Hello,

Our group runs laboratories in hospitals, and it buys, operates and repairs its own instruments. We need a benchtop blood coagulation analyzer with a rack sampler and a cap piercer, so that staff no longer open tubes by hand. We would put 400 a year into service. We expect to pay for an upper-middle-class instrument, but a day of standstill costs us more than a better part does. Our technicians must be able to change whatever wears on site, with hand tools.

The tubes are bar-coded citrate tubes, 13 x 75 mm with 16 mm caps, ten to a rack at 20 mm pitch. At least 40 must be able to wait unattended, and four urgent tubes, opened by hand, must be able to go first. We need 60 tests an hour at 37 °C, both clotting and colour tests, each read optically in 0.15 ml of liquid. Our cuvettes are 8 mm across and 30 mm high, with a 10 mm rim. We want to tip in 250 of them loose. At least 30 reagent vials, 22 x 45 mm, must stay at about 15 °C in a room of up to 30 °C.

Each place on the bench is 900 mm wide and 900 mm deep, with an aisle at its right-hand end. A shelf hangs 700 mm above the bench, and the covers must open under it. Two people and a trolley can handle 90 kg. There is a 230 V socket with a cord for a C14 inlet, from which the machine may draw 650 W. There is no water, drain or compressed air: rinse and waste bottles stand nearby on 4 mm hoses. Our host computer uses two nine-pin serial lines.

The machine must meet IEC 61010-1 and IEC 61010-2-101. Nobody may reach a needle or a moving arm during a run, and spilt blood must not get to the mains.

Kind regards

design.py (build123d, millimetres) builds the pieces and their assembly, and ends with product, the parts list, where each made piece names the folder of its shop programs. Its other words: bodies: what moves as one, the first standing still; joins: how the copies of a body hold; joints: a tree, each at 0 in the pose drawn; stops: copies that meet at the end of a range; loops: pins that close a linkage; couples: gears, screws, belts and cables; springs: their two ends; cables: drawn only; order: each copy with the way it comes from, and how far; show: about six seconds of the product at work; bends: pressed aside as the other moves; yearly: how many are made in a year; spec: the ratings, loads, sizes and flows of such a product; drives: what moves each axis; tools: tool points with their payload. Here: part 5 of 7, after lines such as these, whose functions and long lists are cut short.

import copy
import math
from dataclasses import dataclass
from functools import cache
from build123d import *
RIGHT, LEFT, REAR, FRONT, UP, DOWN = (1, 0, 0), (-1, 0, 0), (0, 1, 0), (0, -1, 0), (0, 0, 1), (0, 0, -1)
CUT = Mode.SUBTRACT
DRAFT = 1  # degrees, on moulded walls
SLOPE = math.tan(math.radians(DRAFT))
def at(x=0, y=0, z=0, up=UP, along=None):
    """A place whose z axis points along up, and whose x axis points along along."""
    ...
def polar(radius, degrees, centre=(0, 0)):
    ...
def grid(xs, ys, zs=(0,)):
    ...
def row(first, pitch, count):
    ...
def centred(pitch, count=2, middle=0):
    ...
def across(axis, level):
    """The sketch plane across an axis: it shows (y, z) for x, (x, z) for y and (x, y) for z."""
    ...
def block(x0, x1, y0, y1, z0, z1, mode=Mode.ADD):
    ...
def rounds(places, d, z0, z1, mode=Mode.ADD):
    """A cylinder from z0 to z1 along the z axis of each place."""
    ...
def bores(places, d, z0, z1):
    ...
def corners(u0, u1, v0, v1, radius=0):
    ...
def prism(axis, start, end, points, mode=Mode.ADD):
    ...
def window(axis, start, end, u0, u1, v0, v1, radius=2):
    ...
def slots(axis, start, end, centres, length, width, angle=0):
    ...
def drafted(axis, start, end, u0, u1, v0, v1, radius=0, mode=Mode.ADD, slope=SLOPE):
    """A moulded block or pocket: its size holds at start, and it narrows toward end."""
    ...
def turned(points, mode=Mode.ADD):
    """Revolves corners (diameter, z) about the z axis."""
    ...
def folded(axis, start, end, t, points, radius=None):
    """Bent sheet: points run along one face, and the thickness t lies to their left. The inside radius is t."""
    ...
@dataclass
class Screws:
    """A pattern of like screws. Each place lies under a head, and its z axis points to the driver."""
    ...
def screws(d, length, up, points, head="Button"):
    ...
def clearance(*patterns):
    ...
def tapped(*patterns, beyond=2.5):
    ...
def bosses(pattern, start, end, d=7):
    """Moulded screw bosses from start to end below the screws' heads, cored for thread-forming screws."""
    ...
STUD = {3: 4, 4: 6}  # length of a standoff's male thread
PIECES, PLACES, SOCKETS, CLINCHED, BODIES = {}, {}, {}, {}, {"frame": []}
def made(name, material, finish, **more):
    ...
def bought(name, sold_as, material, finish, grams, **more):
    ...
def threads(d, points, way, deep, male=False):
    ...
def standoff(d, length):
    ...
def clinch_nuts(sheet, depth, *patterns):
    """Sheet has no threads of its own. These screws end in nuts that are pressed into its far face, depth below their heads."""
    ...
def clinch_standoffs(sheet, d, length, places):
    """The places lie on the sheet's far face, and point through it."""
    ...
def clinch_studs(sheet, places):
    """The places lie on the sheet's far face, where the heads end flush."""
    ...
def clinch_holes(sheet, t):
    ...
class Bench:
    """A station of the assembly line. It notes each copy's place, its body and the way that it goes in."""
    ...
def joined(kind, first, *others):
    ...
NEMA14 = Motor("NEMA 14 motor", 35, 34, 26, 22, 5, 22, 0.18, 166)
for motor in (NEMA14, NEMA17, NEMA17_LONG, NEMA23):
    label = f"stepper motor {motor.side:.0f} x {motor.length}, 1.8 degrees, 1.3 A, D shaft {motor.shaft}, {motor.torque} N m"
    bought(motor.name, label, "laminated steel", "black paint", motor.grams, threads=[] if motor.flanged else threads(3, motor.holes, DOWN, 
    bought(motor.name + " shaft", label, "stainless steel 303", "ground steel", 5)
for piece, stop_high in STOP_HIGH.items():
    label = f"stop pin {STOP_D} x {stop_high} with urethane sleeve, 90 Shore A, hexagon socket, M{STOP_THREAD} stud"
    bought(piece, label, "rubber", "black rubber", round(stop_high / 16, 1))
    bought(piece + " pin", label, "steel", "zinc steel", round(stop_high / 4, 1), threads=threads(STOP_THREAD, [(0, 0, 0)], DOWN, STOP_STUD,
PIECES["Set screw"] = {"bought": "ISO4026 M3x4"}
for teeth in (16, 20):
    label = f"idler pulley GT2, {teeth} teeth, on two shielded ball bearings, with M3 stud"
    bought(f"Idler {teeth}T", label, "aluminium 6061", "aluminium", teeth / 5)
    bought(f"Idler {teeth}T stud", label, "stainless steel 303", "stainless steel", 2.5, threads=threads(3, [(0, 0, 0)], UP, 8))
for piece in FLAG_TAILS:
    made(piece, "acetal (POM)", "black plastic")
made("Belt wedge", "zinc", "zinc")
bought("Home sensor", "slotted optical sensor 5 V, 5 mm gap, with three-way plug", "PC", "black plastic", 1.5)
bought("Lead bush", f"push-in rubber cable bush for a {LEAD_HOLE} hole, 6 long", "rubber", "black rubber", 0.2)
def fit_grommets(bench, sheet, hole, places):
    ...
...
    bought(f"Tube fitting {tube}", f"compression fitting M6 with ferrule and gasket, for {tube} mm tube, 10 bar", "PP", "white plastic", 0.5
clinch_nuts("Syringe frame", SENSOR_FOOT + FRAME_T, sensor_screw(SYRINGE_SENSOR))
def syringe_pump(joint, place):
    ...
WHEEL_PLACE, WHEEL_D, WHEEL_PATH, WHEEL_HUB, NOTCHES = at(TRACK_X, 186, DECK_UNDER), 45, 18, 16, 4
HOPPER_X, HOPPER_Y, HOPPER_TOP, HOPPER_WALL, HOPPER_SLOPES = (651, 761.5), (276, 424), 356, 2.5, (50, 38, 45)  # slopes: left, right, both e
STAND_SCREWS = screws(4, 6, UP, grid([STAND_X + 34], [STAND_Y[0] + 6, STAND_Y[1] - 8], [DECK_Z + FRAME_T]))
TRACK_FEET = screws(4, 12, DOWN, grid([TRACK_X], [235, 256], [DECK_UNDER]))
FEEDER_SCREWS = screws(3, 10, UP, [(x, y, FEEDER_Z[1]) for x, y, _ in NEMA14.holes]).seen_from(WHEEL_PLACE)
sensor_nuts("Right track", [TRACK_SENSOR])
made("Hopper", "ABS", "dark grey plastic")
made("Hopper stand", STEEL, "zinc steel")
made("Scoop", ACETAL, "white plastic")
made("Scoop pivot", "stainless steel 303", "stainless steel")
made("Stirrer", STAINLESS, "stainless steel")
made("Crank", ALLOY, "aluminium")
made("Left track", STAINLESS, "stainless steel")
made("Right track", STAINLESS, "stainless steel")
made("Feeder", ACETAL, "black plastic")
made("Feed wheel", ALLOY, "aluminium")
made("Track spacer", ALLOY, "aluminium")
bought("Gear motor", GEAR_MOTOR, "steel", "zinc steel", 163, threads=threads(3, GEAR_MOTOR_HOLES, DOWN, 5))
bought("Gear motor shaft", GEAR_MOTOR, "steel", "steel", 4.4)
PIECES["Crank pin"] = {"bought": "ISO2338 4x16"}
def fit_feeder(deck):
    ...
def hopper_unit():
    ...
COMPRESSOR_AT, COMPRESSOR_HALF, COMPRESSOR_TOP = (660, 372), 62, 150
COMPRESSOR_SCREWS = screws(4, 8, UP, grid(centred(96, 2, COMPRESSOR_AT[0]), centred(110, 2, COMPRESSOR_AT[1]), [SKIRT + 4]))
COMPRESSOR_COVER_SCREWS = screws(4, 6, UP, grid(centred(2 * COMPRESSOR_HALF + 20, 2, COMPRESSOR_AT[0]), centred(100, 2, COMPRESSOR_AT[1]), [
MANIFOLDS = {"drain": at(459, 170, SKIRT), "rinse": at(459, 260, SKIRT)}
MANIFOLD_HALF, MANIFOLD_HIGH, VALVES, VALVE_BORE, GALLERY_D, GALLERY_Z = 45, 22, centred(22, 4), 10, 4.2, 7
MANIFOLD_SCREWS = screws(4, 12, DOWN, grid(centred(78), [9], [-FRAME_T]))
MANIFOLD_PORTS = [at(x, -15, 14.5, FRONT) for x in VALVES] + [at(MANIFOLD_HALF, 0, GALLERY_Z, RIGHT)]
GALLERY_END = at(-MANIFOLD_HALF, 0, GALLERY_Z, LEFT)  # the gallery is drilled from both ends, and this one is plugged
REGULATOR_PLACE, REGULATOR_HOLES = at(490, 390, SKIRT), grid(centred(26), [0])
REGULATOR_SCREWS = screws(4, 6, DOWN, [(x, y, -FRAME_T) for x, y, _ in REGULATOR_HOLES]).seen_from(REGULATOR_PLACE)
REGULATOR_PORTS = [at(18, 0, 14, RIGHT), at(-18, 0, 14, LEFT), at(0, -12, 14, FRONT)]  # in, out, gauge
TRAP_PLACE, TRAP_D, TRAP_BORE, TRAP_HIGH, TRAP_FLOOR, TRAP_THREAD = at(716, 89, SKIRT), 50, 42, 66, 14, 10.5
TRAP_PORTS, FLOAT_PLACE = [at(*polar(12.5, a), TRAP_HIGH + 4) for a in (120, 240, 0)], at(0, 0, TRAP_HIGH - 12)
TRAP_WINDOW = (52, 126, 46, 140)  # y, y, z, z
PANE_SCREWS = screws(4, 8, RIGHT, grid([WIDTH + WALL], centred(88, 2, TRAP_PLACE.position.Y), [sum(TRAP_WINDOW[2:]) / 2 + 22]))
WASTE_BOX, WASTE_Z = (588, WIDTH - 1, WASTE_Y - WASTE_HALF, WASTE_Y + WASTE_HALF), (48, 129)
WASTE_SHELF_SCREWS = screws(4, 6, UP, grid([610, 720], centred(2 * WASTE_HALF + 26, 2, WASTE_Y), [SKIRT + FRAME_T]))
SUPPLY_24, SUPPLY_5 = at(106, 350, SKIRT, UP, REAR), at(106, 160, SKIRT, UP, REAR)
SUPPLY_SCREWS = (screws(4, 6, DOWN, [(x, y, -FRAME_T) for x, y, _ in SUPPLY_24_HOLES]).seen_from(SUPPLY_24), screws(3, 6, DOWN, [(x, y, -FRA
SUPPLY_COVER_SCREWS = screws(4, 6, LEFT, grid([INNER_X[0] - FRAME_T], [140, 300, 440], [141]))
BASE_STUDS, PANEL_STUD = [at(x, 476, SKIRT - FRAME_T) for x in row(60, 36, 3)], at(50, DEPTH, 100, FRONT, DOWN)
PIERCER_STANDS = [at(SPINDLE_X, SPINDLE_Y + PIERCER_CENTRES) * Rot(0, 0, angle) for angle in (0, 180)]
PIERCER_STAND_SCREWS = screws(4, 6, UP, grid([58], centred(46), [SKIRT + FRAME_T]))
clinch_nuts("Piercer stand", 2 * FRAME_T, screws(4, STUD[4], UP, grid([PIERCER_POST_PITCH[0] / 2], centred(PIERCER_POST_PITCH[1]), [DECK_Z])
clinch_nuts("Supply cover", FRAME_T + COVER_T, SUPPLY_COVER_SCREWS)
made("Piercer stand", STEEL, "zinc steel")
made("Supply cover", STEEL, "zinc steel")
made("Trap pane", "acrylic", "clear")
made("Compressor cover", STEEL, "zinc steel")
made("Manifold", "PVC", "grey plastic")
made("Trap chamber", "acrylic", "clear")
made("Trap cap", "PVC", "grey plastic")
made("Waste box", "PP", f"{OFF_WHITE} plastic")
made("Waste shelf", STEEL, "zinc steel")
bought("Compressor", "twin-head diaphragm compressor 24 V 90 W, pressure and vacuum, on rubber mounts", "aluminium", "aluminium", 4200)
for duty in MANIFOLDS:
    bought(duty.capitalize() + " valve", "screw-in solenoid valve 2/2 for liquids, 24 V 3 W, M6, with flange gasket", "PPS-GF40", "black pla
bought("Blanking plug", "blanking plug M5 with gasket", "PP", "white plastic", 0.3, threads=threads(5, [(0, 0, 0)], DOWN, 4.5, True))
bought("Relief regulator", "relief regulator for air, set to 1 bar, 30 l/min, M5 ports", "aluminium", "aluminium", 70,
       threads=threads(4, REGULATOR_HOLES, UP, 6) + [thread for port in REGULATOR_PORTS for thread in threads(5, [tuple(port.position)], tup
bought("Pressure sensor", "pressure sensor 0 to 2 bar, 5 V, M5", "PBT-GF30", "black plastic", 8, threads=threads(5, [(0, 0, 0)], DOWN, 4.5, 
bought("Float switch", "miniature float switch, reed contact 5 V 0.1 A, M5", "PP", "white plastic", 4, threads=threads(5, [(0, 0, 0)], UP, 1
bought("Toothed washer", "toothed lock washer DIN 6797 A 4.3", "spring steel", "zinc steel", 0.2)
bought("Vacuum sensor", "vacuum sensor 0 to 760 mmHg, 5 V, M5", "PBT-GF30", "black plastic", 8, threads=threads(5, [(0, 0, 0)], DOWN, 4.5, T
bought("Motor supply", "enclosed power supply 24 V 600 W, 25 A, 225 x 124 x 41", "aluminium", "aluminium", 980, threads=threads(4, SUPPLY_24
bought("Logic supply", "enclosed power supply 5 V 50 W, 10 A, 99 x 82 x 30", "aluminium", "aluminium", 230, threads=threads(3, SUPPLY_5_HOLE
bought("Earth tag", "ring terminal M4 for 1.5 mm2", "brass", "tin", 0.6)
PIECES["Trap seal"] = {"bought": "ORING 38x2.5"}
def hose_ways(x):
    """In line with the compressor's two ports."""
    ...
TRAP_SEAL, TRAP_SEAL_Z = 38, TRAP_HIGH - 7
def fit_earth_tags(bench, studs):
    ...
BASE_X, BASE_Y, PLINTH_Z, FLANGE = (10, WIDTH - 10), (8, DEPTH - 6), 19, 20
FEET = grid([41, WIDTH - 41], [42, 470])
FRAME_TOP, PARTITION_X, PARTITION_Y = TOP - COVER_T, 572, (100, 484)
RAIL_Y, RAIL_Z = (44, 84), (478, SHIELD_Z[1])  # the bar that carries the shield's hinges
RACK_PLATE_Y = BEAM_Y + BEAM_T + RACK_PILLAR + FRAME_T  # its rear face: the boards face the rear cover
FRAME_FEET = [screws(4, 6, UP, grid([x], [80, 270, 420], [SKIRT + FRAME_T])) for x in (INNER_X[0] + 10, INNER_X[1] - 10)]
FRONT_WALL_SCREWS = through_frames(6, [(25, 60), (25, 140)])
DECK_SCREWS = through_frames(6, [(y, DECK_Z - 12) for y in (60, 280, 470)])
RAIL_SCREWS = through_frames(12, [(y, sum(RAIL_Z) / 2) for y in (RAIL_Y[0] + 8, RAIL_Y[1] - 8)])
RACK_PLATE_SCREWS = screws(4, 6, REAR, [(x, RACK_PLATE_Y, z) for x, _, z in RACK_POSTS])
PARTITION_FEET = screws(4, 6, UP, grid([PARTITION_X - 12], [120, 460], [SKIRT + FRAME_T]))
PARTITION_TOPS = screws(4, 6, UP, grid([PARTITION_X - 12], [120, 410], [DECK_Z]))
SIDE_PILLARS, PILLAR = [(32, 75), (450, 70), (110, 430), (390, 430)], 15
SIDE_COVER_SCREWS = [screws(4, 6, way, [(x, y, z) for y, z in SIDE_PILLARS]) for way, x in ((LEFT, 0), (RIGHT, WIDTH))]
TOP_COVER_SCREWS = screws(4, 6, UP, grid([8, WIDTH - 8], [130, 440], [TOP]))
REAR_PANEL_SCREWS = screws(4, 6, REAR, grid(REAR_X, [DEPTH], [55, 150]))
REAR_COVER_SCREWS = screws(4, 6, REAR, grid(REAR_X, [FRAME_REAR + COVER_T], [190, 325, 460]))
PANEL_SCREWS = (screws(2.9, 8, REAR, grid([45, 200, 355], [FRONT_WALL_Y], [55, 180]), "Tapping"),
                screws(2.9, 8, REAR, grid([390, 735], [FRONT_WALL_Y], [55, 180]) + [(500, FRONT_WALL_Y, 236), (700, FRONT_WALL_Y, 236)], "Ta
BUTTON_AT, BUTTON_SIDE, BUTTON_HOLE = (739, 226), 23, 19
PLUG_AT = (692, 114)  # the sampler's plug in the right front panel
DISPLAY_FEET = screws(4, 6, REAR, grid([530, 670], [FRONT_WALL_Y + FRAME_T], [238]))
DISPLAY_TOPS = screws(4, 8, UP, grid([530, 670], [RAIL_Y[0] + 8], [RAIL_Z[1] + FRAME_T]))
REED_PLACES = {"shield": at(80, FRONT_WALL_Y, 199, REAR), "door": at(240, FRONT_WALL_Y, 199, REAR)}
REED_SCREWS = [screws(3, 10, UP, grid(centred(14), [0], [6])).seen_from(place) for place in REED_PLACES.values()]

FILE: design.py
FANS_X, FAN_Z, FAN_PITCH, INLET_AT, OUTLETS_X, FLOAT_SOCKET_AT = centred(84, 2, REAGENTS[0]), 85, 71.5, (106, 94), row(435, 22, 6), (525, 125)
FANS = {"left fan": FANS_X[0], "right fan": FANS_X[1], "bay fan": COMPRESSOR_AT[0]}  # the third blows along the compressor, and out through the slots in the right side
FAN_SCREWS = screws(4, 10, REAR, [(x + dx, DEPTH, FAN_Z + dz) for x in FANS.values() for dx in centred(FAN_PITCH) for dz in centred(FAN_PITCH)])
SERIAL_X, SERIAL_Z, SERIAL_CUT_OUT, LOCK_PITCH, LOCK_D, LOCK_HIGH = (430, 480), 125, (20.5, 11.4), 25, 2.85, 4  # DE-9, mounted from behind, with 4-40 UNC screw locks
DECK_WAYS = {"power": (187, 474), "rinse": (225, 474), "valves": (345, 474), "middle": (385, 474), "sampler": (735, 470), "piercer": (402, 125), "needle": (328, 64), "shield": (40, 70)}  # holes for cables and tubing
WAY_D = 25
DECK_RIM = 15  # its rear edge is turned up, so that no spill runs off over the mains inlet
HUB_WAY = (318, 27)  # the hub's hose slides in this grommet, and its slack hangs under the deck
# The hopper's filling shaft stores about 300 cuvettes. Its left wall reaches down into the hopper, and lets them under its edge as the scoop takes them away
FILL_X, FILL_Y, FILL_Z, FILL_LEAN, FILL_GATE = (712, INNER_X[1]), (234, 402), (HOPPER_TOP + 1, FRAME_TOP - 3), 30, (348, 303)  # the gate: where that edge begins, and its height
FILL_FRONT, FILL_FRONT_LONG = Pos(0, FILL_Y[0], FILL_Z[1] - 2.5) * Rot(FILL_LEAN, 0, 0), (193, 146)  # the front wall leans, and ends on the left and on the right just over the hopper's floor
FILL_SCREWS = screws(4, 6, RIGHT, [*grid([INNER_X[1] + FRAME_T], [FILL_Y[1] + 9], [380, 460]), *[(FILL_FRONT * Pos(INNER_X[1] + FRAME_T, -9, z)).position for z in (-120, -25)]])
DRIVER_BOARD, CONTROL_BOARD, BOARD_PILLAR = (-95, 95, -50, 50), (-90, 90, -96, 73), 8
DRIVER_HOLES, CONTROL_HOLES = [(x, y) for x in (-90, 0, 90) for y in (-45, 45)], [(x, y) for x in (-85, 0, 85) for y in (-91, 68)] + [(-85, 10), (85, 10)]
BOARD_PLACES = [(name, at(x, RACK_PLATE_Y, z, REAR, LEFT), holes) for name, x, z, holes in (("Driver board", 224, 405, DRIVER_HOLES), ("Control board", 412, 382, CONTROL_HOLES), ("Driver board", 600, 405, DRIVER_HOLES))]

clinch_nuts("Base", 2 * FRAME_T, *FRAME_FEET, PARTITION_FEET, DUCT_SCREWS, AIR_GUIDE_SCREWS, COMPRESSOR_COVER_SCREWS, WASTE_SHELF_SCREWS, *[PIERCER_STAND_SCREWS.seen_from(place) for place in PIERCER_STANDS], DOCK_SCREWS)
clinch_nuts("Base", 4 + FRAME_T, COMPRESSOR_SCREWS)
clinch_nuts("Base", FOOT_WEB + FRAME_T, foot_screws(FEET, SKIRT - FRAME_T))
clinch_studs("Base", [*BASE_STUDS, TRAP_PLACE * Pos(0, 0, -FRAME_T)])
clinch_studs("Rear panel", [PANEL_STUD])
clinch_nuts("Right cover", WALL + COVER_T, PANE_SCREWS)
for frame_name, frame_x, outward in zip(("Left frame", "Right frame"), INNER_X, (LEFT, RIGHT)):
    for over, both_sides in ((COVER_T, TOP_COVER_SCREWS), (FRAME_T, REAR_PANEL_SCREWS), (COVER_T, REAR_COVER_SCREWS)):
        clinch_nuts(frame_name, over + FRAME_T, Screws("Button", 4, 6, [p for p in both_sides.places if abs(p.position.X - frame_x) < FLANGE]))
    clinch_standoffs(frame_name, 4, PILLAR + FRAME_T, [at(frame_x, y, z, outward) for y, z in SIDE_PILLARS])
clinch_nuts("Front wall", 2 * FRAME_T, *FRONT_WALL_SCREWS, DISPLAY_FEET)
clinch_nuts("Front wall", 6 + FRAME_T, *REED_SCREWS)
clinch_nuts("Inner plate", 2 * FRAME_T, PARTITION_TOPS)
clinch_nuts("Deck", 2 * FRAME_T, *DECK_SCREWS, STAND_SCREWS, *[SYRINGE_FEET.seen_from(p) for p in SYRINGE_PLACES])
clinch_nuts("Deck", 5 + FRAME_T, *[CUP_SCREWS.seen_from(p) for p in (*CUP_PLACES, CHUTE_PLACE)])
clinch_standoffs("Board rack", 3, BOARD_PILLAR + FRAME_T, [place * at(x, y, -FRAME_T) for _, place, holes in BOARD_PLACES for x, y in holes])
clinch_nuts("Filling shaft", 2 * FRAME_T, FILL_SCREWS)
for piece in ("Left frame", "Right frame", "Front wall", "Inner plate", "Board rack"):
    made(piece, STEEL, "zinc steel")
for piece in ("Base", "Deck", "Rear panel", "Left cover", "Right cover", "Top cover", "Rear cover"):
    made(piece, STEEL, f"{OFF_WHITE} paint")
made("Front rail", "mild steel S235", f"{OFF_WHITE} paint")
made("Filling shaft", STAINLESS, "stainless steel")
made("Hopper lid", "ABS", f"{OFF_WHITE} plastic")
made("Driver board", "FR4", "green")
made("Control board", "FR4", "green")
bought("Foot", "rubber foot 38 x 33 with steel washer", "rubber", "black rubber", 32)
bought("Fan", "fan 80 x 80 x 25 with M4 inserts, 24 V 2.4 W, 64 m3/h", "PBT-GF30", "black plastic", 74, threads=threads(4, grid(centred(FAN_PITCH), centred(FAN_PITCH)), UP, 10))
bought("Mains inlet", "mains entry module C14 with two-pole switch and fuse, 250 V 10 A, snap-in", "PA6", "black plastic", 28)
UNC_4_40 = {"d": LOCK_D, "pitch": 0.635}
bought("Serial socket", "D-sub socket, 9 pins, with 4-40 UNC inserts", "steel", "nickel", 7, threads=[{"male": False, **UNC_4_40, "from": [x, 0, 0], "to": [x, 0, -5]} for x in centred(LOCK_PITCH)])
bought("Screw lock", "D-sub female screw lock, 4-40 UNC", "brass", "nickel", 0.8, threads=[{"male": True, **UNC_4_40, "from": [0, 0, 0], "to": [0, 0, -6]}])
bought("Float socket", "circular socket, 3 ways, 5 V, snap-in for a 12 mm hole", "PA6", "black plastic", 4)
for guard in REED_PLACES:
    bought(guard.capitalize() + " switch", "reed switch 5 V 0.1 A, screwed, 23 x 14 x 6", "ABS", "black plastic", 3)
bought("Bulkhead nipple", "snap-in bulkhead hose connector for an 8 mm hole, hose 4 mm", "PP", "white plastic", 2)
PIECES["Shield magnet"] = {"bought": "MAGNET 10x5"}
PIECES["Door magnet"] = {"bought": "MAGNET 10x5"}


def make_base():
    (x0, x1), (y0, y1) = BASE_X, BASE_Y
    with BuildPart() as base:
        folded("y", y0 + BEND + 1, y1 - BEND - 1, FRAME_T, [(x1, PLINTH_Z), (x1, SKIRT), (x0, SKIRT), (x0, PLINTH_Z)])
        folded("x", x0 + BEND + 1, x1 - BEND - 1, FRAME_T, [(y1, PLINTH_Z), (y1, SKIRT), (y0, SKIRT), (y0, PLINTH_Z)])
        slots("z", SKIRT - FRAME_T, SKIRT, grid(row(175, 12, 13), [66]), 60, 7, 90)  # air comes in here
        clinch_holes("Base", FRAME_T)
        clearance(*SUPPLY_SCREWS, REGULATOR_SCREWS, *[MANIFOLD_SCREWS.seen_from(place) for place in MANIFOLDS.values()])
    return base.part

def side_frame(k):
    """k: 0 the left one, 1 the right one."""
    side = 1 - 2 * k  # toward the middle
    inner = INNER_X[k]
    outer = inner - side * FRAME_T
    folded("y", FRONT_WALL_Y, FRAME_REAR - BEND - 1, FRAME_T, [(outer - side * 14, FRAME_TOP - FRAME_T), (outer, FRAME_TOP - FRAME_T), (outer, SKIRT), (outer + side * FLANGE, SKIRT)][::side])
    folded("z", SKIRT + BEND + 1, FRAME_TOP - BEND - 1, FRAME_T, [(outer + side * FLANGE, FRAME_REAR), (outer, FRAME_REAR), (outer, FRAME_REAR - 20)][::side])
    window("x", min(inner, outer), max(inner, outer), 130, 290, 215, (440, 365)[k], 15)  # for service; on the right it ends below the filling shaft
    clearance(FRAME_FEET[k], FRONT_WALL_SCREWS[k], DECK_SCREWS[k], RAIL_SCREWS[k], BEAM_SCREWS[k])
    clinch_holes(("Left frame", "Right frame")[k], FRAME_T)


def waste_windows(x0, x1):
    window("x", x0, x1, *TRAP_WINDOW, 6)
    window("x", x0, x1, WASTE_BOX[2] - 0.5, WASTE_BOX[3] + 0.5, WASTE_Z[0] - 0.5, WASTE_Z[1] + 1, 1)


def make_left_frame():
    with BuildPart() as frame:
        side_frame(0)
        clearance(SUPPLY_COVER_SCREWS)
    return frame.part


def make_right_frame():
    with BuildPart() as frame:
        side_frame(1)
        waste_windows(INNER_X[1], INNER_X[1] + FRAME_T)
        window("x", INNER_X[1], INNER_X[1] + FRAME_T, *centred(110, 2, COMPRESSOR_AT[1]), 58, 132, 6)  # between the slots of the two covers
        clearance(FILL_SCREWS)
    return frame.part


def make_front_wall():
    (x0, x1), y = INNER_X, PANEL_DEEP
    with BuildPart() as wall:
        folded("z", SKIRT + 7, DECK_Z - 22, FRAME_T, [(x0, y + 22), (x0, y), (x1, y), (x1, y + 22)])
        prism("y", y, FRONT_WALL_Y, [(x0 + 8, SKIRT + 3), (x1 - 6, SKIRT + 3), (x1 - 6, 250, 3), (BEZEL_X[0] + 8, 250, 3), (BEZEL_X[0] + 8, 204, 3), (x0 + 8, 204, 3)])
        window("y", y, FRONT_WALL_Y, BUTTON_AT[0] - 12, BUTTON_AT[0] + 12, BUTTON_AT[1] - 12, BUTTON_AT[1] + 12)
        bores([at(PLUG_AT[0], y, PLUG_AT[1], REAR)], 24, 0, FRAME_T)
        clinch_holes("Front wall", FRAME_T)
        clearance(*PANEL_SCREWS)
    return wall.part


def make_inner_plate():
    with BuildPart() as plate:
        folded("y", *PARTITION_Y, FRAME_T, [(PARTITION_X - FLANGE, SKIRT), (PARTITION_X, SKIRT), (PARTITION_X, DECK_UNDER), (PARTITION_X - FLANGE, DECK_UNDER)])
        bores(hose_ways(PARTITION_X - FRAME_T), WAY_D, -FRAME_T, 0)
        clearance(PARTITION_FEET)
        clinch_holes("Inner plate", FRAME_T)
    return plate.part


def make_deck():
    (x0, x1), low = INNER_X, DECK_Z - FLANGE
    with BuildPart() as deck:
        folded("y", 36, BASE_Y[1] - BEND - 1, FRAME_T, [(x1, low), (x1, DECK_Z), (x0, DECK_Z), (x0, low)])
        folded("x", x0 + 22, x1 - 22, FRAME_T, [(BASE_Y[1], DECK_Z + DECK_RIM), (BASE_Y[1], DECK_Z), (FRONT_WALL_Y + 1, DECK_Z), (FRONT_WALL_Y + 1, DECK_Z - 30)])
        half = HOLDER_HALF + JACKET_T + 0.2
        window("z", DECK_UNDER, DECK_Z, REAGENTS[0] - half, REAGENTS[0] + half, REAGENTS[1] - half, REAGENTS[1] + half, 6 + JACKET_T)
        x, y, _ = PIERCER_MOTOR.position
        window("z", DECK_UNDER, DECK_Z, x - 30, x + 30, y - 29.5, y + 38, 3)
        bores([(x, y, DECK_Z) for x, y in DECK_WAYS.values()], WAY_D, -FRAME_T, 0)
        bores([(*HUB_WAY, DECK_Z)], 12, -FRAME_T, 0)
        bores([*CUP_PLACES, CHUTE_PLACE], CUP_D + 0.3, -FRAME_T, 0)
        bores([place * at(GUIDE_X) for place in SYRINGE_PLACES], 10, -FRAME_T, 0)
        bores([WHEEL_PLACE], NEMA14.pilot + 0.4, 0, FRAME_T)
        clinch_holes("Deck", FRAME_T)
        clearance(PARTITION_TOPS, BLOCK_SCREWS, LAMP_SCREWS, PLATES_SCREWS, STAT_SCREWS, FEEDER_SCREWS, TRACK_FEET, GRIPPER_PLATE_FEET, screws(4, STUD[4], UP, PIERCER_POSTS))
    return deck.part


def make_board_rack():
    (x0, x1), (left, right), (low, middle, top) = (127, 697), (321, 503), (284, 352, 457)
    with BuildPart() as rack:
        prism("y", RACK_PLATE_Y - FRAME_T, RACK_PLATE_Y, [(x, z, 3) for x, z in ((x0, middle), (left, middle), (left, low), (right, low), (right, middle), (x1, middle), (x1, top), (x0, top))])
        clinch_holes("Board rack", FRAME_T)
        clearance(RACK_PLATE_SCREWS)
    return rack.part


def make_driver_board():
    return bare_board(DRIVER_BOARD, DRIVER_HOLES)


def make_control_board():
    return bare_board(CONTROL_BOARD, CONTROL_HOLES)


def make_rear_panel():
    with BuildPart() as panel:
        prism("y", FRAME_REAR, DEPTH, corners(INNER_X[0] - 1, INNER_X[1] + 1, SKIRT, DECK_Z - 1, 2))
        for x in FANS.values():  # finger guards
            for dz in centred(9, 7):
                slots("y", FRAME_REAR, DEPTH, [(x, FAN_Z + dz)], 2 * round(math.sqrt(37 ** 2 - dz ** 2)), 6)
        slots("y", FRAME_REAR, DEPTH, grid(row(150, 12, 4), [85]), 70, 5, 90)  # air for the supplies, away from their mains terminals
        window("y", FRAME_REAR, DEPTH, INLET_AT[0] - 13.75, INLET_AT[0] + 13.75, INLET_AT[1] - 23.75, INLET_AT[1] + 23.75, 1)  # for a C14 inlet
        for x in SERIAL_X:
            window("y", FRAME_REAR, DEPTH, *centred(SERIAL_CUT_OUT[0], 2, x), *centred(SERIAL_CUT_OUT[1], 2, SERIAL_Z))
            slots("y", FRAME_REAR, DEPTH, [(x, SERIAL_Z)], LOCK_PITCH + 3.2, 3.2)
        bores([at(x, DEPTH, 75, REAR) for x in OUTLETS_X], 8.2, -FRAME_T, 0)
        bores([at(FLOAT_SOCKET_AT[0], DEPTH, FLOAT_SOCKET_AT[1], REAR)], 12.2, -FRAME_T, 0)
        clinch_holes("Rear panel", FRAME_T)
        clearance(REAR_PANEL_SCREWS, FAN_SCREWS)
    return panel.part


@cache
def make_fan():
    with BuildPart() as fan:
        prism("z", 0, 25, corners(-40, 40, -40, 40, 4))
        bores([at()], 76, 0, 25)
        rounds([at()], 34, 0, 23)
        block(-39, 39, -2, 2, 0, 3)
        for angle in row(0, 360 / 7, 7):
            with Locations(Rot(0, 0, angle) * Pos(26, 0, 14) * Rot(35, 0, 0)):
                Box(20, 18, 1.2)
        bores(grid(centred(FAN_PITCH), centred(FAN_PITCH)), 4, 0, 25)
    return fan.part


def snap_body(wide, high, deep, panel):
    """The part of a snap-in fitting behind the panel's face, with a barb at each side."""
    block(-wide / 2, wide / 2, -high / 2, high / 2, -deep, 0)
    for side in (-1, 1):
        prism("y", -3, 3, [(side * wide / 2, -panel - 0.05), (side * (wide / 2 + 0.6), -panel - 0.05), (side * wide / 2, -panel - 5)])


def make_mains_inlet():
    with BuildPart() as inlet:
        prism("z", 0, 3, corners(-15.5, 15.5, -25.75, 25.75, 2))
        snap_body(27.1, 46.6, 26, FRAME_T)
        prism("z", -14, 3, [(-12, -20), (12, -20), (12, -8), (8, -4), (-8, -4), (-12, -8)], CUT)
        block(-9, 9, 9, 21, 3, 6)  # the switch
    return inlet.part


@cache
def make_serial_socket():
    with BuildPart() as socket:
        block(-15.5, 15.5, -6.2, 6.2, -5, 0)
        prism("z", 0, 6, [(-8.2, 4, 2), (-7, -4, 2), (7, -4, 2), (8.2, 4, 2)])
        block(-8, 8, -4, 4, -12, -5)
        bores(grid(centred(LOCK_PITCH), [0]), LOCK_D, -5, 0)
    return socket.part


@cache
def make_screw_lock():
    with BuildPart() as lock:
        with BuildSketch():
            RegularPolygon(4.75 / 2, 6, major_radius=False, rotation=30)
        extrude(amount=LOCK_HIGH)
        rounds([at()], LOCK_D, -6, 0)
        bores([at()], LOCK_D, 0.5, LOCK_HIGH)
    return lock.part


def make_float_socket():
    with BuildPart() as socket:
        turned([(0, -14), (11, -14), (12.9, -FRAME_T - 0.05), (12, -FRAME_T - 0.05), (12, 0), (16, 0), (16, 2), (9, 2), (9, -6), (0, -6)])
    return socket.part


@cache
def make_bulkhead_nipple():
    with BuildPart() as nipple:
        turned([(2.5, -18), (4, -18), (4.8, -13), (4, -13), (4, -6), (8, -6), (8.9, -2.05), (8, -2.05), (8, 0), (13, 0), (13, 3), (4, 3), (4, 8), (4.8, 8), (4, 13), (2.5, 13)])
    return nipple.part


@cache
def make_reed_switch():
    with BuildPart() as reed:
        block(-11.5, 11.5, -10, 4, 0, 6)
        bores(grid(centred(14), [0]), 3.2, 0, 6)
    return reed.part


# ---------------------------------------------------------------- covers
HINGE_LONG, HINGE_AXIS, LEAF_T, HINGE_PITCH, SHIELD_OPEN = 32, (42, SHIELD_Z[1] + 5.5), 5, (25, 18), 100
HINGES_X = (SHIELD_X[0] + 3 + HINGE_LONG / 2, SHIELD_X[1] - 2 - HINGE_LONG / 2)
FIXED_LEAVES = [at(x, *HINGE_AXIS) for x in HINGES_X]
MOVING_LEAVES = [place * Rot(DRAFT, 0, 0) for place in FIXED_LEAVES]
FIXED_LEAF_SCREWS = screws(4, 12, UP, grid(centred(HINGE_PITCH[1]), [HINGE_PITCH[0] / 2], [-0.5]), "Countersunk")
MOVING_LEAF_SCREWS = screws(4, 12, UP, grid(centred(HINGE_PITCH[1]), [-HINGE_PITCH[0] / 2], [-0.5]), "Countersunk")
LID_EDGES = (FILL_X[0] + 2, FILL_X[1] - 2, FILL_Y[0] + 2, FILL_Y[1] - 2)


def make_front_rail():
    with BuildPart() as rail:
        block(*INNER_X, *RAIL_Y, *RAIL_Z)
        tapped(*RAIL_SCREWS, DISPLAY_TOPS, *[FIXED_LEAF_SCREWS.seen_from(place) for place in FIXED_LEAVES])
    return rail.part


def make_left_cover():
    with BuildPart() as cover:
        folded("z", SKIRT, FRAME_TOP, COVER_T, [(15, DEPTH), (0, DEPTH), (0, 0), (POST, 0)], 2)
        clearance(SIDE_COVER_SCREWS[0])
    return cover.part


def make_right_cover():
    with BuildPart() as cover:
        folded("z", SKIRT, FRAME_TOP, COVER_T, [(WIDTH, PANEL_DEEP + 0.5), (WIDTH, DEPTH), (WIDTH - 15, DEPTH)], 2)
        block(WIDTH - COVER_T, WIDTH, 0.5, PANEL_DEEP + 1, PANEL_HIGH + 1, FRAME_TOP)
        waste_windows(WIDTH - COVER_T, WIDTH)
        slots("x", WIDTH - COVER_T, WIDTH, grid(centred(12, 9, COMPRESSOR_AT[1]), [95]), 70, 5, 90)
        clinch_holes("Right cover", COVER_T)
        clearance(SIDE_COVER_SCREWS[1])
    return cover.part


def make_top_cover():
    notch = HINGE_AXIS[0] + 22
    with BuildPart() as cover:
        folded("x", 17, WIDTH - 17, COVER_T, [(DEPTH, TOP - 16), (DEPTH, TOP), (DEPTH - 20, TOP)])
        prism("z", FRAME_TOP, TOP, [(0, 0, 3), (POST, 0), (POST, notch, 2), (SHIELD_X[1] + 1, notch, 2), (SHIELD_X[1] + 1, 0.5), (WIDTH, 0.5), (WIDTH, DEPTH, 3), (WIDTH - 15, DEPTH), (WIDTH - 15, DEPTH - 4), (15, DEPTH - 4), (15, DEPTH), (0, DEPTH, 3)])
        window("z", FRAME_TOP, TOP, *LID_EDGES, 4)
        clearance(TOP_COVER_SCREWS)
    return cover.part


def make_rear_cover():
    with BuildPart() as cover:
        prism("y", FRAME_REAR, FRAME_REAR + COVER_T, corners(INNER_X[0] - 1, INNER_X[1] + 1, DECK_Z, FRAME_TOP - 2, 2))
        slots("y", FRAME_REAR, DEPTH, grid(centred(14, 36, WIDTH / 2), [300]), 60, 5, 90)
        clearance(REAR_COVER_SCREWS)
    return cover.part


def make_filling_shaft():
    (x0, x1), (y0, y1), (low, top), (left, right), leg = FILL_X, FILL_Y, FILL_Z, FILL_FRONT_LONG, BEND + 1
    joint, back = [tuple((FILL_FRONT * Pos(0, leg, z)).position)[1:] for z in (-left, 0)], HOPPER_Y[1] - 2 * HOPPER_WALL
    with BuildPart() as front:
        folded("z", -left, 0, FRAME_T, [(x0, leg), (x0, 0), (x1 - FRAME_T, 0), (x1 - FRAME_T, -16)])
        prism("y", -16, FRAME_T, [(x0 + BEND, -left), (x1, -left), (x1, -right), (x1 - BEND, -right)], CUT)
    with BuildPart() as shaft:
        add(FILL_FRONT * front.part)
        block(x1 - FRAME_T, x1, y0, y1, FILL_GATE[1], low, CUT)
        prism("x", x0, x0 + FRAME_T, [*joint, (y1 - leg, top), (y1 - leg, low - FRAME_T), (back, low - FRAME_T, 2), (back, FILL_GATE[1], 2), (*FILL_GATE, 4)])
        folded("z", low, top, FRAME_T, [(x1 - FRAME_T, y1 + 16), (x1 - FRAME_T, y1), (x0, y1), (x0, y1 - leg)])
        clinch_holes("Filling shaft", FRAME_T)
    return shaft.part


def make_hopper_lid():
    x0, x1, y0, y1 = LID_EDGES
    with BuildPart() as lid:
        prism("z", TOP, TOP + 2, corners(x0 - 4, x1 + 4, y0 - 4, y1 + 4, 8))
        prism("z", TOP - 3, TOP, corners(x0 + 0.3, x1 - 0.3, y0 + 0.3, y1 - 0.3, 4))
        bores([((x0 + x1) / 2, y0 + 14, TOP)], 18, -1, 2)  # for a finger
    return lid.part


# The front panels are shallow trays, screwed from behind.
PANEL_SEAM, PANEL_WALL, DOOR_X, DOOR_TOP, DOOR_Y = 372, 2.5, (166, 318), 327.5, (-1, 2)
RECESS_Z, LIFT_RECESS = (190, 204), 6
LEFT_PANEL = [(SHIELD_X[0], SKIRT), (PANEL_SEAM, SKIRT), (PANEL_SEAM, PANEL_TOP), (SHIELD_X[0], PANEL_TOP)]
RIGHT_PANEL = [(PANEL_SEAM + 0.5, SKIRT), (WIDTH, SKIRT), (WIDTH, PANEL_HIGH), (BEZEL_X[0], PANEL_HIGH), (BEZEL_X[0], PANEL_TOP), (PANEL_SEAM + 0.5, PANEL_TOP)]


def panel_body(points, inset):
    with BuildPart() as body:
        for y in (PANEL_DEEP, inset):
            with BuildSketch(across("y", y)):
                Polygon(*points, align=None)
                if inset or y < PANEL_DEEP:
                    offset(amount=-inset - SLOPE * (PANEL_DEEP - y), kind=Kind.INTERSECTION)
        loft(ruled=True)
        if not inset:
            fillet(body.edges().group_by(Axis.Y)[0], 1.5)
    return body.part


def finger_recess(grow):
    """The step under the small door, and the deeper one under the shield's lifting edge."""
    for x0, x1, deep in ((DOOR_X[0] - 1, DOOR_X[1] + 1, DOOR_Y[1]), (SHIELD_X[0] - 1, DOOR_X[0] - 1, LIFT_RECESS)):
        prism("x", x0 - grow, x1 + grow, [(grow - 0.01, RECESS_Z[0]), (deep + grow, RECESS_Z[1]), (deep + grow, PANEL_TOP + 1), (-1, PANEL_TOP + 1), (-1, RECESS_Z[0])], CUT)


@cache
def left_panel_outside():
    with BuildPart() as body:
        add(panel_body(LEFT_PANEL, 0))
        finger_recess(0)
    return body.part


def make_left_panel():
    with BuildPart() as room:
        add(panel_body(LEFT_PANEL, PANEL_WALL))
        finger_recess(PANEL_WALL)
    with BuildPart() as panel:
        add(left_panel_outside())
        add(room.part, mode=CUT)
        bosses(PANEL_SCREWS[0], FRAME_T, FRONT_WALL_Y - PANEL_WALL, 6)
    return panel.part


def make_right_panel():
    half = BUTTON_HOLE / 2
    with BuildPart() as panel:
        add(panel_body(RIGHT_PANEL, 0))
        add(panel_body(RIGHT_PANEL, PANEL_WALL), mode=CUT)
        bosses(PANEL_SCREWS[1], FRAME_T, FRONT_WALL_Y - PANEL_WALL, 6)
        block(BUTTON_AT[0] - half, BUTTON_AT[0] + half, 0, PANEL_WALL, BUTTON_AT[1] - half, BUTTON_AT[1] + half, CUT)
        bores([at(PLUG_AT[0], 0, PLUG_AT[1], REAR)], 14.2, 0, PANEL_WALL)
    return panel.part


made("Left panel", "ABS", f"{OFF_WHITE} plastic")
made("Right panel", "ABS", f"{OFF_WHITE} plastic")
STOP_BUTTON = "stop push button, latching, square 23, snap-in, one NC contact 24 V 3 A"
bought("Stop switch", STOP_BUTTON, "PA6", "black plastic", 12)
bought("Stop button", STOP_BUTTON, "PC", "#c0182a plastic", 1)
bought("Sampler plug", "circular connector, 32 ways, snap-in socket with angled plug", "PA6", "black plastic", 25)
bought("Grommet", "rubber grommet 6 x 9", "rubber", "black rubber", 1)


def make_stop_switch():
    half = BUTTON_SIDE / 2
    with BuildPart() as switch:
        prism("z", 0, 4, corners(-half, half, -half, half, 1))
        snap_body(BUTTON_HOLE - 0.3, BUTTON_HOLE - 0.3, 28, PANEL_WALL)
        block(-6.6, 6.6, -6.6, 6.6, 0, 4, CUT)
    return switch.part


def make_stop_button():
    with BuildPart() as button:
        block(-6.5, 6.5, -6.5, 6.5, 0, 6)
        fillet(button.edges().group_by(Axis.Z)[-1], 1)
    return button.part


def make_sampler_plug():
    with BuildPart() as plug:
        turned([(0, -14), (13, -14), (14.9, -PANEL_WALL - 0.05), (14, -PANEL_WALL - 0.05), (14, 0), (18, 0), (18, 4), (16, 4), (16, 22, 5), (0, 22)])
        rounds([at(0, 0, 14, (0.35, -0.94, 0), UP)], 10, 0, 22)
    return plug.part


def make_grommet():
    with BuildPart() as grommet:
        turned([(6.2, -5.5), (12, -5.5), (12, -3.2), (9, -3.2), (9, 0.1), (14, 0.1), (12, 4), (9, 9), (6.2, 9)])
    return grommet.part


# The display. Its face leans back; in DISPLAY, x points right, y up the face and z out of it.
BEZEL_LEAN, BEZEL_FACE, SCREEN, SCREEN_UP, LCD, LCD_T = 16.5, (301.4, 225), (202, 150), 1.5, (236, 176), 10
GASKET_T, GASKET_GAP, GASKET_WIDE = 1.5, 1, 7  # the foam, and what it is squeezed to: the bezel never bears on the touch panel
DISPLAY = at(sum(BEZEL_X) / 2, -40, 392, (0, *polar(1, 180 - BEZEL_LEAN)))
BRACKET_Z = -WALL - LCD_T
BEZEL_SCREWS = screws(2.9, 9.5, DOWN, grid(centred(254), centred(130), [BRACKET_Z - FRAME_T]), "Tapping")
LCD_HOLES = grid(centred(220), centred(130, 2, SCREEN_UP))
LCD_SCREWS = screws(3, 6, DOWN, [(x, y, BRACKET_Z - FRAME_T) for x, y, _ in LCD_HOLES])
made("Bezel", "ABS", f"{OFF_WHITE} plastic")
made("Display bracket", STEEL, "black paint")
TOUCH_SCREEN = "9.7 inch 4:3 LCD module, active area 197 x 148, with touch panel, foam gasket and controller, 5 V 6 W"
bought("Display", TOUCH_SCREEN, "steel", "zinc steel", 650, threads=threads(3, [(x, y, BRACKET_Z) for x, y, _ in LCD_HOLES], UP, 5))
bought("Touch panel", TOUCH_SCREEN, "glass", "#66789a plastic", 110)
bought("Display gasket", TOUCH_SCREEN, "foam", "black plastic", 1)


def bezel_body(inset):
    deep = 90
    half_x, half_y = (side / 2 - inset + SLOPE * deep for side in BEZEL_FACE)
    with BuildPart() as body:
        drafted("z", -deep, -inset, -half_x, half_x, -half_y, half_y)
        fillet(body.edges().filter_by(lambda e: e.center().Z > 1 - deep), 4 - inset)
        split(bisect_by=Plane(DISPLAY.inverse() * at(0, 0, 0, FRONT)))  # it ends at the cabinet's front
    return body.part


@cache
def bezel_outside():
    x, y = SCREEN[0] / 2 + WALL, SCREEN[1] / 2 + WALL
    with BuildPart() as body:
        add(bezel_body(0))
        drafted("z", 0, 0.8 - WALL, -x, x, SCREEN_UP - y, SCREEN_UP + y, 3.5, CUT, 1)
        window("z", -WALL, 0, WALL - 0.8 - x, x - WALL + 0.8, SCREEN_UP - y + WALL - 0.8, SCREEN_UP + y - WALL + 0.8, 1.3)
    return body.part


def make_bezel():
    with BuildPart() as bezel:
        add(bezel_outside())
        add(bezel_body(WALL), mode=CUT)
        bosses(BEZEL_SCREWS, FRAME_T, FRAME_T + LCD_T, 6)
    return bezel.part


def make_display_bracket():
    def on_web(up):
        return tuple((DISPLAY * Pos(0, up, BRACKET_Z)).position)[1:]

    top, (y, z), lean = RAIL_Z[1] + FRAME_T, on_web(-102), math.tan(math.radians(BEZEL_LEAN))
    with BuildPart() as bracket:
        folded("x", BEZEL_X[0] + 16, BEZEL_X[1] - 18, FRAME_T, [(RAIL_Y[0] + 16, top), (y + (top - z) * lean, top), (y, z), (FRONT_WALL_Y, z - (FRONT_WALL_Y - y) * lean), (FRONT_WALL_Y, 231)])
        bores([DISPLAY * at(0, -40, BRACKET_Z)], 30, -FRAME_T, 0)  # for the cable
        block(BUTTON_AT[0] - 14, WIDTH, 0, 20, 220, 243, CUT)
        bores([at(p.position.X, FRONT_WALL_Y, p.position.Z, REAR) for p in PANEL_SCREWS[1].places[-2:]], 7, 0, FRAME_T)
        clearance(DISPLAY_FEET, DISPLAY_TOPS, BEZEL_SCREWS.seen_from(DISPLAY), LCD_SCREWS.seen_from(DISPLAY))
    return bracket.part


def screen_frame(grow):
    return -SCREEN[0] / 2 - grow, SCREEN[0] / 2 + grow, SCREEN_UP - SCREEN[1] / 2 - grow, SCREEN_UP + SCREEN[1] / 2 + grow


GLASS_Z = -WALL - GASKET_GAP


def make_display():
    with BuildPart() as module:
        block(*centred(LCD[0]), *centred(LCD[1], 2, SCREEN_UP), BRACKET_Z, GLASS_Z - 1.2)
        bores(LCD_HOLES, 3, BRACKET_Z, BRACKET_Z + 5)
    return module.part


def make_touch_panel():
    with BuildPart() as glass:
        block(*screen_frame(3 + GASKET_WIDE), GLASS_Z - 1.2, GLASS_Z)
    return glass.part


def make_display_gasket():
    with BuildPart() as gasket:
        block(*screen_frame(2 + GASKET_WIDE), GLASS_Z, GLASS_Z + GASKET_T)
        block(*screen_frame(2), GLASS_Z, GLASS_Z + GASKET_T, CUT)
    return gasket.part


# The light shield: a flat front, a top that runs back to the hinges, and a swell for the sample probe and the piercer.
SWELL_X, SWELL_LOW, PAD_X, PAD_TOP, PAD_HIGH = (272, 470), 256, (322, 424), 385, 2
SWELL_ROWS = [(SWELL_LOW - 2, 30, 55, 10), (472, 19, 46, 3), (483, 5, 8, 1)]  # z, depth at the sides, depth at the crown, lean of the sides
DOOR_AXIS, DOOR_OPEN, DOOR_HINGE_X, DOOR_EDGE = (DOOR_Y[1] + 1.5, DOOR_TOP - 5.5), 80, (180, 262), 310
LEDGE_WIDE, LEDGE_Z = 4, (215, 240)  # the door lies on a ledge behind its left edge, also while the shield is up
SEAM_Z, SEAM_WIDE, SEAM_DEEP = 253, 1, 0.3  # a line across shield and door, level with the foot of the swell
SHIELD_TAB = (SHIELD_X[0] - 3, 275)  # the left edge laps over the post up to here
RETURN_WALL = ((5, SHIELD_TAB[1] + 3), (HINGE_AXIS[0] - 4, SHIELD_Z[1] - 12))  # (y, z): a tapered wall behind the left edge stiffens the flat front
# A steel strip is bonded under the top flange. It takes the hinges' screws, and spreads their torque along the flange
STRIP_X, STRIP_Y, STRIP_Z = (SHIELD_X[0] + WALL + 0.5, SHIELD_X[1] - 2), (-36, -4), -5.5 - WALL
clinch_nuts("Hinge strip", LEAF_T + WALL + FRAME_T, *[MOVING_LEAF_SCREWS.seen_from(Pos(x, 0)) for x in HINGES_X])
made("Hinge strip", STEEL, "zinc steel")
made("Light shield", "acrylic", f"{SMOKE} plastic")
made("Small door", "acrylic", f"{SMOKE} plastic")
FRICTION_HINGE = "torque hinge 40 x 32, 1.2 N m, for M4"
bought("Hinge fixed leaf", FRICTION_HINGE, "zinc", f"{OFF_WHITE} paint", 28)
bought("Hinge moving leaf", FRICTION_HINGE, "zinc", f"{OFF_WHITE} paint", 22)
bought("Door hinge fixed leaf", "acrylic piano hinge, bonded, 82 long", "acrylic", f"{SMOKE} plastic", 3)
bought("Door hinge moving leaf", "acrylic piano hinge, bonded, 82 long", "acrylic", f"{SMOKE} plastic", 3)


def swell(inset, forward=0):
    x0, x1 = SWELL_X[0] + inset, SWELL_X[1] - inset
    with BuildPart() as body:
        for k, (z, side, crown, lean) in enumerate(SWELL_ROWS):
            with BuildSketch(across("z", z - inset * (0, 0.7, 1)[k])):
                with BuildLine():
                    front = inset * (1, 1, 0.3)[k] - forward
                    Polyline((x0 + lean, front - side), (x0, inset - 1), (x1, inset - 1), (x1 - lean, front - side))
                    ThreePointArc((x1 - lean, front - side), ((x0 + x1) / 2, front - crown), (x0 + lean, front - side))
                make_face()
        loft(ruled=True)
    return body.part


def shield_swell(inset):
    """The swell with its raised panel, less the recess for the small door."""
    with BuildPart() as pad:
        add(swell(inset, PAD_HIGH))
        prism("y", -70, -10, corners(PAD_X[0] + inset, PAD_X[1] - inset, 240, PAD_TOP - inset, 2), Mode.INTERSECT)
    with BuildPart() as body:
        add(swell(inset))
        add(pad.part)
        drafted("y", -70, 10, 200, DOOR_X[1] + 2.3 + inset, 200, DOOR_TOP + 2.3 + inset, 22 + inset, CUT)
        prism("x", 200, 500, [(10, 200), (10, SWELL_LOW + inset), (-70, SWELL_LOW + inset + 80 * SLOPE), (-70, 200)], CUT)
    return body.part


@cache
def shield_outside():
    back = HINGE_AXIS[0] - 2
    with BuildPart() as body:
        drafted("y", back, -WALL, SHIELD_X[0] - 0.7, SHIELD_X[1] + 0.7, SHIELD_Z[0] - 0.7, SHIELD_Z[1] - 2 * SLOPE)
        fillet(body.edges().filter_by(Axis.X).group_by(Axis.Y)[0].sort_by(Axis.Z)[-1], 2)
        prism("y", -WALL, 0, [(SHIELD_TAB[0], SHIELD_Z[0], 1), (SHIELD_X[0] + 2, SHIELD_Z[0]), (SHIELD_X[0] + 2, SHIELD_TAB[1]), (SHIELD_TAB[0], SHIELD_TAB[1], 1)])
        block(SHIELD_TAB[0], DOOR_X[0], -WALL, SEAM_DEEP - WALL, *centred(SEAM_WIDE, 2, SEAM_Z), CUT)
        add(shield_swell(0))
    return body.part


@cache
def shield_moulding():
    under = SHIELD_Z[1] - WALL - HINGE_AXIS[0] * SLOPE
    (foot, knee), inner = RETURN_WALL, SHIELD_X[0] + WALL
    with BuildPart() as wall:
        prism("x", 0, inner, [(0, foot[1] - 1), foot, knee, (knee[0] - 1, TOP), (0, TOP)])
        prism("z", 0, TOP, [(inner, 0), (inner - 50 * SLOPE, 50), (inner, 50)], CUT)
    with BuildPart() as room:
        prism("x", 0, 500, [(0, 0), (0, under), (50, under + 50 * SLOPE), (50, 0)])
        add(wall.part, mode=CUT)
    with BuildPart() as shield:
        add(shield_outside())
        add(room.part, mode=CUT)
        add(shield_swell(WALL), mode=CUT)
        prism("y", -WALL - 0.01, 0, corners(DOOR_X[0], DOOR_EDGE, 200, DOOR_TOP), CUT)
        prism("y", -WALL - 0.01, 0, corners(DOOR_X[1] + 1, HOOD_X[1] + 1, 200, SWELL_LOW + 0.2), CUT)
        prism("z", SWELL_LOW - 1, SWELL_LOW + 6, [(HOOD_X[0] + 4, 1), (HOOD_X[0] + 5, -41), (HOOD_X[1] - 3.5, -41), (HOOD_X[1] - 2.5, 1)], CUT)  # for probe and piercer
        drafted("y", 0, DOOR_Y[1] + WALL, DOOR_X[0] - WALL, DOOR_X[0] + LEDGE_WIDE, *LEDGE_Z)
        drafted("y", 0, DOOR_Y[1], DOOR_X[0], DOOR_EDGE, 200, DOOR_TOP, mode=CUT)
    return shield.part


def make_light_shield():
    with BuildPart() as shield:
        add(shield_moulding())
        clearance(*[MOVING_LEAF_SCREWS.seen_from(place) for place in MOVING_LEAVES])
    return shield.part


def make_small_door():
    x0, x1 = DOOR_X[0] + 1, DOOR_EDGE - 1
    with BuildPart() as door:
        prism("y", *DOOR_Y, [(x0, SHIELD_Z[0], 1), (x1, SHIELD_Z[0], 1), (x1, DOOR_AXIS[1], 18), (x0, DOOR_AXIS[1], 1)])
        block(x0, x1, DOOR_Y[0], DOOR_Y[0] + SEAM_DEEP, *centred(SEAM_WIDE, 2, SEAM_Z), CUT)
    return door.part


def make_hinge_strip():
    with BuildPart() as strip:
        prism("z", STRIP_Z - FRAME_T, STRIP_Z, corners(*STRIP_X, *STRIP_Y, 2))
        clinch_holes("Hinge strip", FRAME_T)
    return strip.part


def hinge_leaf(pattern, way, knuckle):
    with BuildPart() as leaf:
        prism("z", -5.5, LEAF_T - 5.5, corners(-HINGE_LONG / 2, HINGE_LONG / 2, way * 6, way * 20, 1))
        rounds([at(up=RIGHT)], 10.9, *knuckle)
        block(*knuckle, 0, way * 7, -5.5, LEAF_T - 5.5)
        with Locations(*pattern.places):
            CounterSinkHole(2.15, 4.48, counter_sink_angle=90)
    return leaf.part


def make_hinge_fixed_leaf():
    with BuildPart() as leaf:
        add(hinge_leaf(FIXED_LEAF_SCREWS, 1, (-HINGE_LONG / 2, 2)))
        rounds([at(up=RIGHT)], 5, 0, HINGE_LONG / 2)
    return leaf.part


def make_hinge_moving_leaf():
    with BuildPart() as leaf:
        add(hinge_leaf(MOVING_LEAF_SCREWS, -1, (2.1, HINGE_LONG / 2)))
        bores([at(up=RIGHT)], 5.02, 0, HINGE_LONG / 2)
    return leaf.part


def make_door_hinge_fixed_leaf():
    (y, z), (x0, x1) = DOOR_AXIS, DOOR_HINGE_X
    with BuildPart() as leaf:
        prism("x", x0, x1, [(0, DOOR_TOP + 0.5), (y + 2, DOOR_TOP + 0.5), (y + 2, DOOR_TOP + 2), (1.5, DOOR_TOP + 2), (1.5, DOOR_TOP + 14), (0, DOOR_TOP + 14)])
        for x in (x0, x1 - 10):
            block(x, x + 10, y + 0.5, y + 2, z, DOOR_TOP + 1)
            rounds([at(x, y, z, RIGHT)], 2.9, 0, 10)
        rounds([at(x0, y, z, RIGHT)], 1.4, 0, x1 - x0)
    return leaf.part


def make_door_hinge_moving_leaf():
    (y, z), (x0, x1) = DOOR_AXIS, DOOR_HINGE_X
    with BuildPart() as leaf:
        block(x0 + 10.2, x1 - 10.2, DOOR_Y[1], y, z - 14, z)
        rounds([at(x0, y, z, RIGHT)], 2.9, 10.2, x1 - x0 - 10.2)
        bores([at(x0, y, z, RIGHT)], 1.5, 0, x1 - x0)
    return leaf.part

# ---------------------------------------------------------------- order of assembly
def bottom_unit():
    """The base with all that stands under the deck."""
    bench = Bench("bottom unit")
    bench.put_sheet("Base")
    bench.put_all("Foot", [(x, y, SKIRT - FRAME_T) for x, y, _ in FEET], DOWN)
    bench.drive(foot_screws(FEET, SKIRT - FRAME_T))
    bench.put("Motor supply", SUPPLY_24)
    bench.put("Logic supply", SUPPLY_5)
    bench.drive(*SUPPLY_SCREWS)
    fit_earth_tags(bench, BASE_STUDS)
    for place in PIERCER_STANDS:
        bench.within(place).put_sheet("Piercer stand")
        bench.drive(PIERCER_STAND_SCREWS.seen_from(place))
    bench.put("Compressor", at(*COMPRESSOR_AT, SKIRT))
    bench.drive(COMPRESSOR_SCREWS)
    cover = Bench("compressor cover unit")
    fit_grommets(cover, cover.put("Compressor cover"), 12, hose_ways(COMPRESSOR_AT[0] - COMPRESSOR_HALF))
    bench.take(cover)
    bench.put("Waste shelf")
    bench.put("Air guide")
    bench.drive(AIR_GUIDE_SCREWS)
    fit_grommets(bench, bench.put_sheet("Duct"), 12, [at(*FAN_LEADS)])
    sink = bench.put("Heat sink")
    bench.drive(COMPRESSOR_COVER_SCREWS, WASTE_SHELF_SCREWS, DUCT_SCREWS, SINK_SCREWS)
    for x, y, z in COOLERS:
        joined("glue", bench.put("Cooler", (x, y, z)), sink, bench.put("Cold block", (x, y, z + COOLER_T)))  # with thermal adhesive
    mat, holder = bench.put("Holder mat"), bench.put("Reagent holder")
    bench.put_all("Insulating bush", HOLDER_SCREWS.places, travel=40)
    bench.drive(HOLDER_SCREWS)
    bench.put("Nipple", HOLDER_DRAIN, RIGHT, travel=20)
    joined("glue", holder, mat, bench.put("Thermistor", HOLDER_THERMISTOR), bench.put("Holder skirt"), *[bench.put("Holder jacket", (0, 0, z)) for z in (0, FOAM_T)], bench.put("Holder top"))
    for duty, place in MANIFOLDS.items():
        valves = Bench(duty + " manifold unit", place)
        valves.put("Manifold")
        valves.put_all("Port seal", grid(VALVES, [0], [MANIFOLD_HIGH - VALVE_BORE + PORT_GAP / 2]), travel=20)
        valves.put_all(duty.capitalize() + " valve", grid(VALVES, [0], [MANIFOLD_HIGH]))
        for port in MANIFOLD_PORTS:
            valves.within(port).put("Nipple", travel=20)
        valves.within(GALLERY_END).put("Blanking plug", travel=20)
        bench.take(valves)
        bench.drive(MANIFOLD_SCREWS.seen_from(place))
    air = Bench("regulator unit", REGULATOR_PLACE)
    air.put("Relief regulator")
    for name, port in zip(("Nipple", "Nipple", "Pressure sensor"), REGULATOR_PORTS):
        air.within(port).put(name, travel=20)
    bench.take(air)
    bench.drive(REGULATOR_SCREWS)
    jar = bench.put("Trap chamber", TRAP_PLACE)
    lid = Bench("trap lid", TRAP_PLACE)
    cap = lid.put("Trap cap")
    seal = lid.put("Trap seal", at(0, 0, TRAP_SEAL_Z), DOWN, travel=20)
    lid.put_all("Nipple", TRAP_PORTS[:2])
    lid.put("Vacuum sensor", TRAP_PORTS[2])
    lid.put("Float switch", FLOAT_PLACE, DOWN, travel=30)
    bench.take(lid)
    joined("press", seal, jar, cap)  # the O-ring's squeeze between the two and the vacuum hold the cap; it pulls off for emptying
    fit_grommets(bench, bench.put_sheet("Inner plate"), WAY_D, hose_ways(PARTITION_X - FRAME_T))
    bench.drive(PARTITION_FEET)
    for name, feet in zip(("Left frame", "Right frame"), FRAME_FEET):
        bench.put_sheet(name)
        bench.drive(feet)
    bench.put_sheet("Supply cover", None, path=[[3, 0, 0], [0, 0, 400]])
    bench.drive(SUPPLY_COVER_SCREWS)
    return bench


def front_unit():
    bench = Bench("front unit")
    bench.put_sheet("Front wall")
    bench.put("Left panel", way=FRONT)
    panel = bench.put("Right panel", way=FRONT)
    bench.drive(*PANEL_SCREWS)
    joined("snap", bench.put_unit(at(BUTTON_AT[0], 0, BUTTON_AT[1], FRONT), "Stop switch", "Stop button", way=FRONT)[0], panel)
    joined("snap", bench.put("Sampler plug", at(PLUG_AT[0], 0, PLUG_AT[1], FRONT), FRONT), panel)
    for guard, place in REED_PLACES.items():
        bench.put(guard.capitalize() + " switch", place, REAR)
    bench.drive(*REED_SCREWS)
    bench.take(display_unit(), REAR)
    bench.drive(DISPLAY_FEET)
    return bench


def deck_unit():
    bench = Bench("deck unit")
    deck = bench.put_sheet("Deck")
    fit_grommets(bench, deck, WAY_D, [at(x, y, DECK_Z) for x, y in DECK_WAYS.values()])
    fit_grommets(bench, deck, 12, [at(*HUB_WAY, DECK_Z)])
    bench.put_all(spacer(BLOCK_Z[0] - DECK_Z), grid([INCUBATOR_X, DETECTOR_X], BLOCK_ENDS, [DECK_Z]))
    optics, bar = detector()
    bench.take(optics)
    for x, name in ((INCUBATOR_X, bench.put("Incubation block")), (DETECTOR_X, bar)):
        for piece, place in (("Block heater", HEATER_PLACE), ("Thermistor", THERMISTOR_PLACE)):
            joined("glue", name, bench.put(piece, Pos(x, 0) * place, LEFT, travel=20))
    bench.put("Well cover")
    bench.put("Lamp unit", LAMP_PLACE)
    bench.put("Plate holder")
    bench.put("Urgent holder")
    bench.drive(BLOCK_SCREWS, WELL_COVER_SCREWS, LAMP_SCREWS, PLATES_SCREWS, STAT_SCREWS)
    fit_feeder(bench)
    bench.take(hopper_unit(), None, path=[[0, 25, 0], [0, 0, 150]])
    bench.drive(STAND_SCREWS)
    for name, place in (("Rinse cup", CUP_PLACES[0]), ("Rinse cup", CUP_PLACES[1]), ("Waste chute", CHUTE_PLACE)):
        bench.put(name, place)
        bench.drive(CUP_SCREWS.seen_from(place))
    for port in [place * port for place in CUP_PLACES for port in (CUP_DRAIN, CUP_INLET)]:
        bench.within(port).put("Nipple", travel=20)
    for joint, place in zip(("sample syringe", "reagent syringe"), SYRINGE_PLACES):
        bench.take(syringe_pump(joint, place))
        bench.drive(SYRINGE_FEET.seen_from(place))
    bench.take(gripper_stage())
    bench.drive(GRIPPER_PLATE_FEET)
    return bench


def fit_boards(bench):
    bench.put_all(standoff(4, RACK_PILLAR), [at(*post, REAR) for post in RACK_POSTS], REAR)
    bench.put_sheet("Board rack", REAR)
    bench.drive(RACK_PLATE_SCREWS)
    for name, place, holes in BOARD_PLACES:
        fit_board(bench.within(place), name, holes, BOARD_PILLAR)


def rear_unit():
    bench = Bench("rear unit")
    panel = bench.put_sheet("Rear panel")
    bench.put_all("Fan", [at(x, FRAME_REAR, FAN_Z, FRONT) for x in FANS.values()], FRONT)
    bench.drive(FAN_SCREWS)
    bench.put_all("Serial socket", [at(x, FRAME_REAR, SERIAL_Z, REAR) for x in SERIAL_X], FRONT)
    bench.put_all("Screw lock", [at(x + dx, DEPTH, SERIAL_Z, REAR) for x in SERIAL_X for dx in centred(LOCK_PITCH)], REAR, travel=20)
    fit_earth_tags(bench, [PANEL_STUD])
    joined("snap", bench.put("Float socket", at(FLOAT_SOCKET_AT[0], DEPTH, FLOAT_SOCKET_AT[1], REAR), REAR), panel)
    joined("snap", bench.put("Mains inlet", at(INLET_AT[0], DEPTH, INLET_AT[1], REAR), REAR), panel)
    for name in bench.put_all("Bulkhead nipple", [at(x, DEPTH, 75, REAR) for x in OUTLETS_X], REAR):
        joined("snap", name, panel)
    return bench


def display_unit():
    bench = Bench("display unit")
    bench.put("Display bracket")
    face = bench.within(DISPLAY)
    module, glass, gasket = face.put_unit(at(), "Display", "Touch panel", "Display gasket")
    joined("glue", glass, module, gasket)
    face.drive(LCD_SCREWS)
    face.put("Bezel")
    face.drive(BEZEL_SCREWS)
    return bench
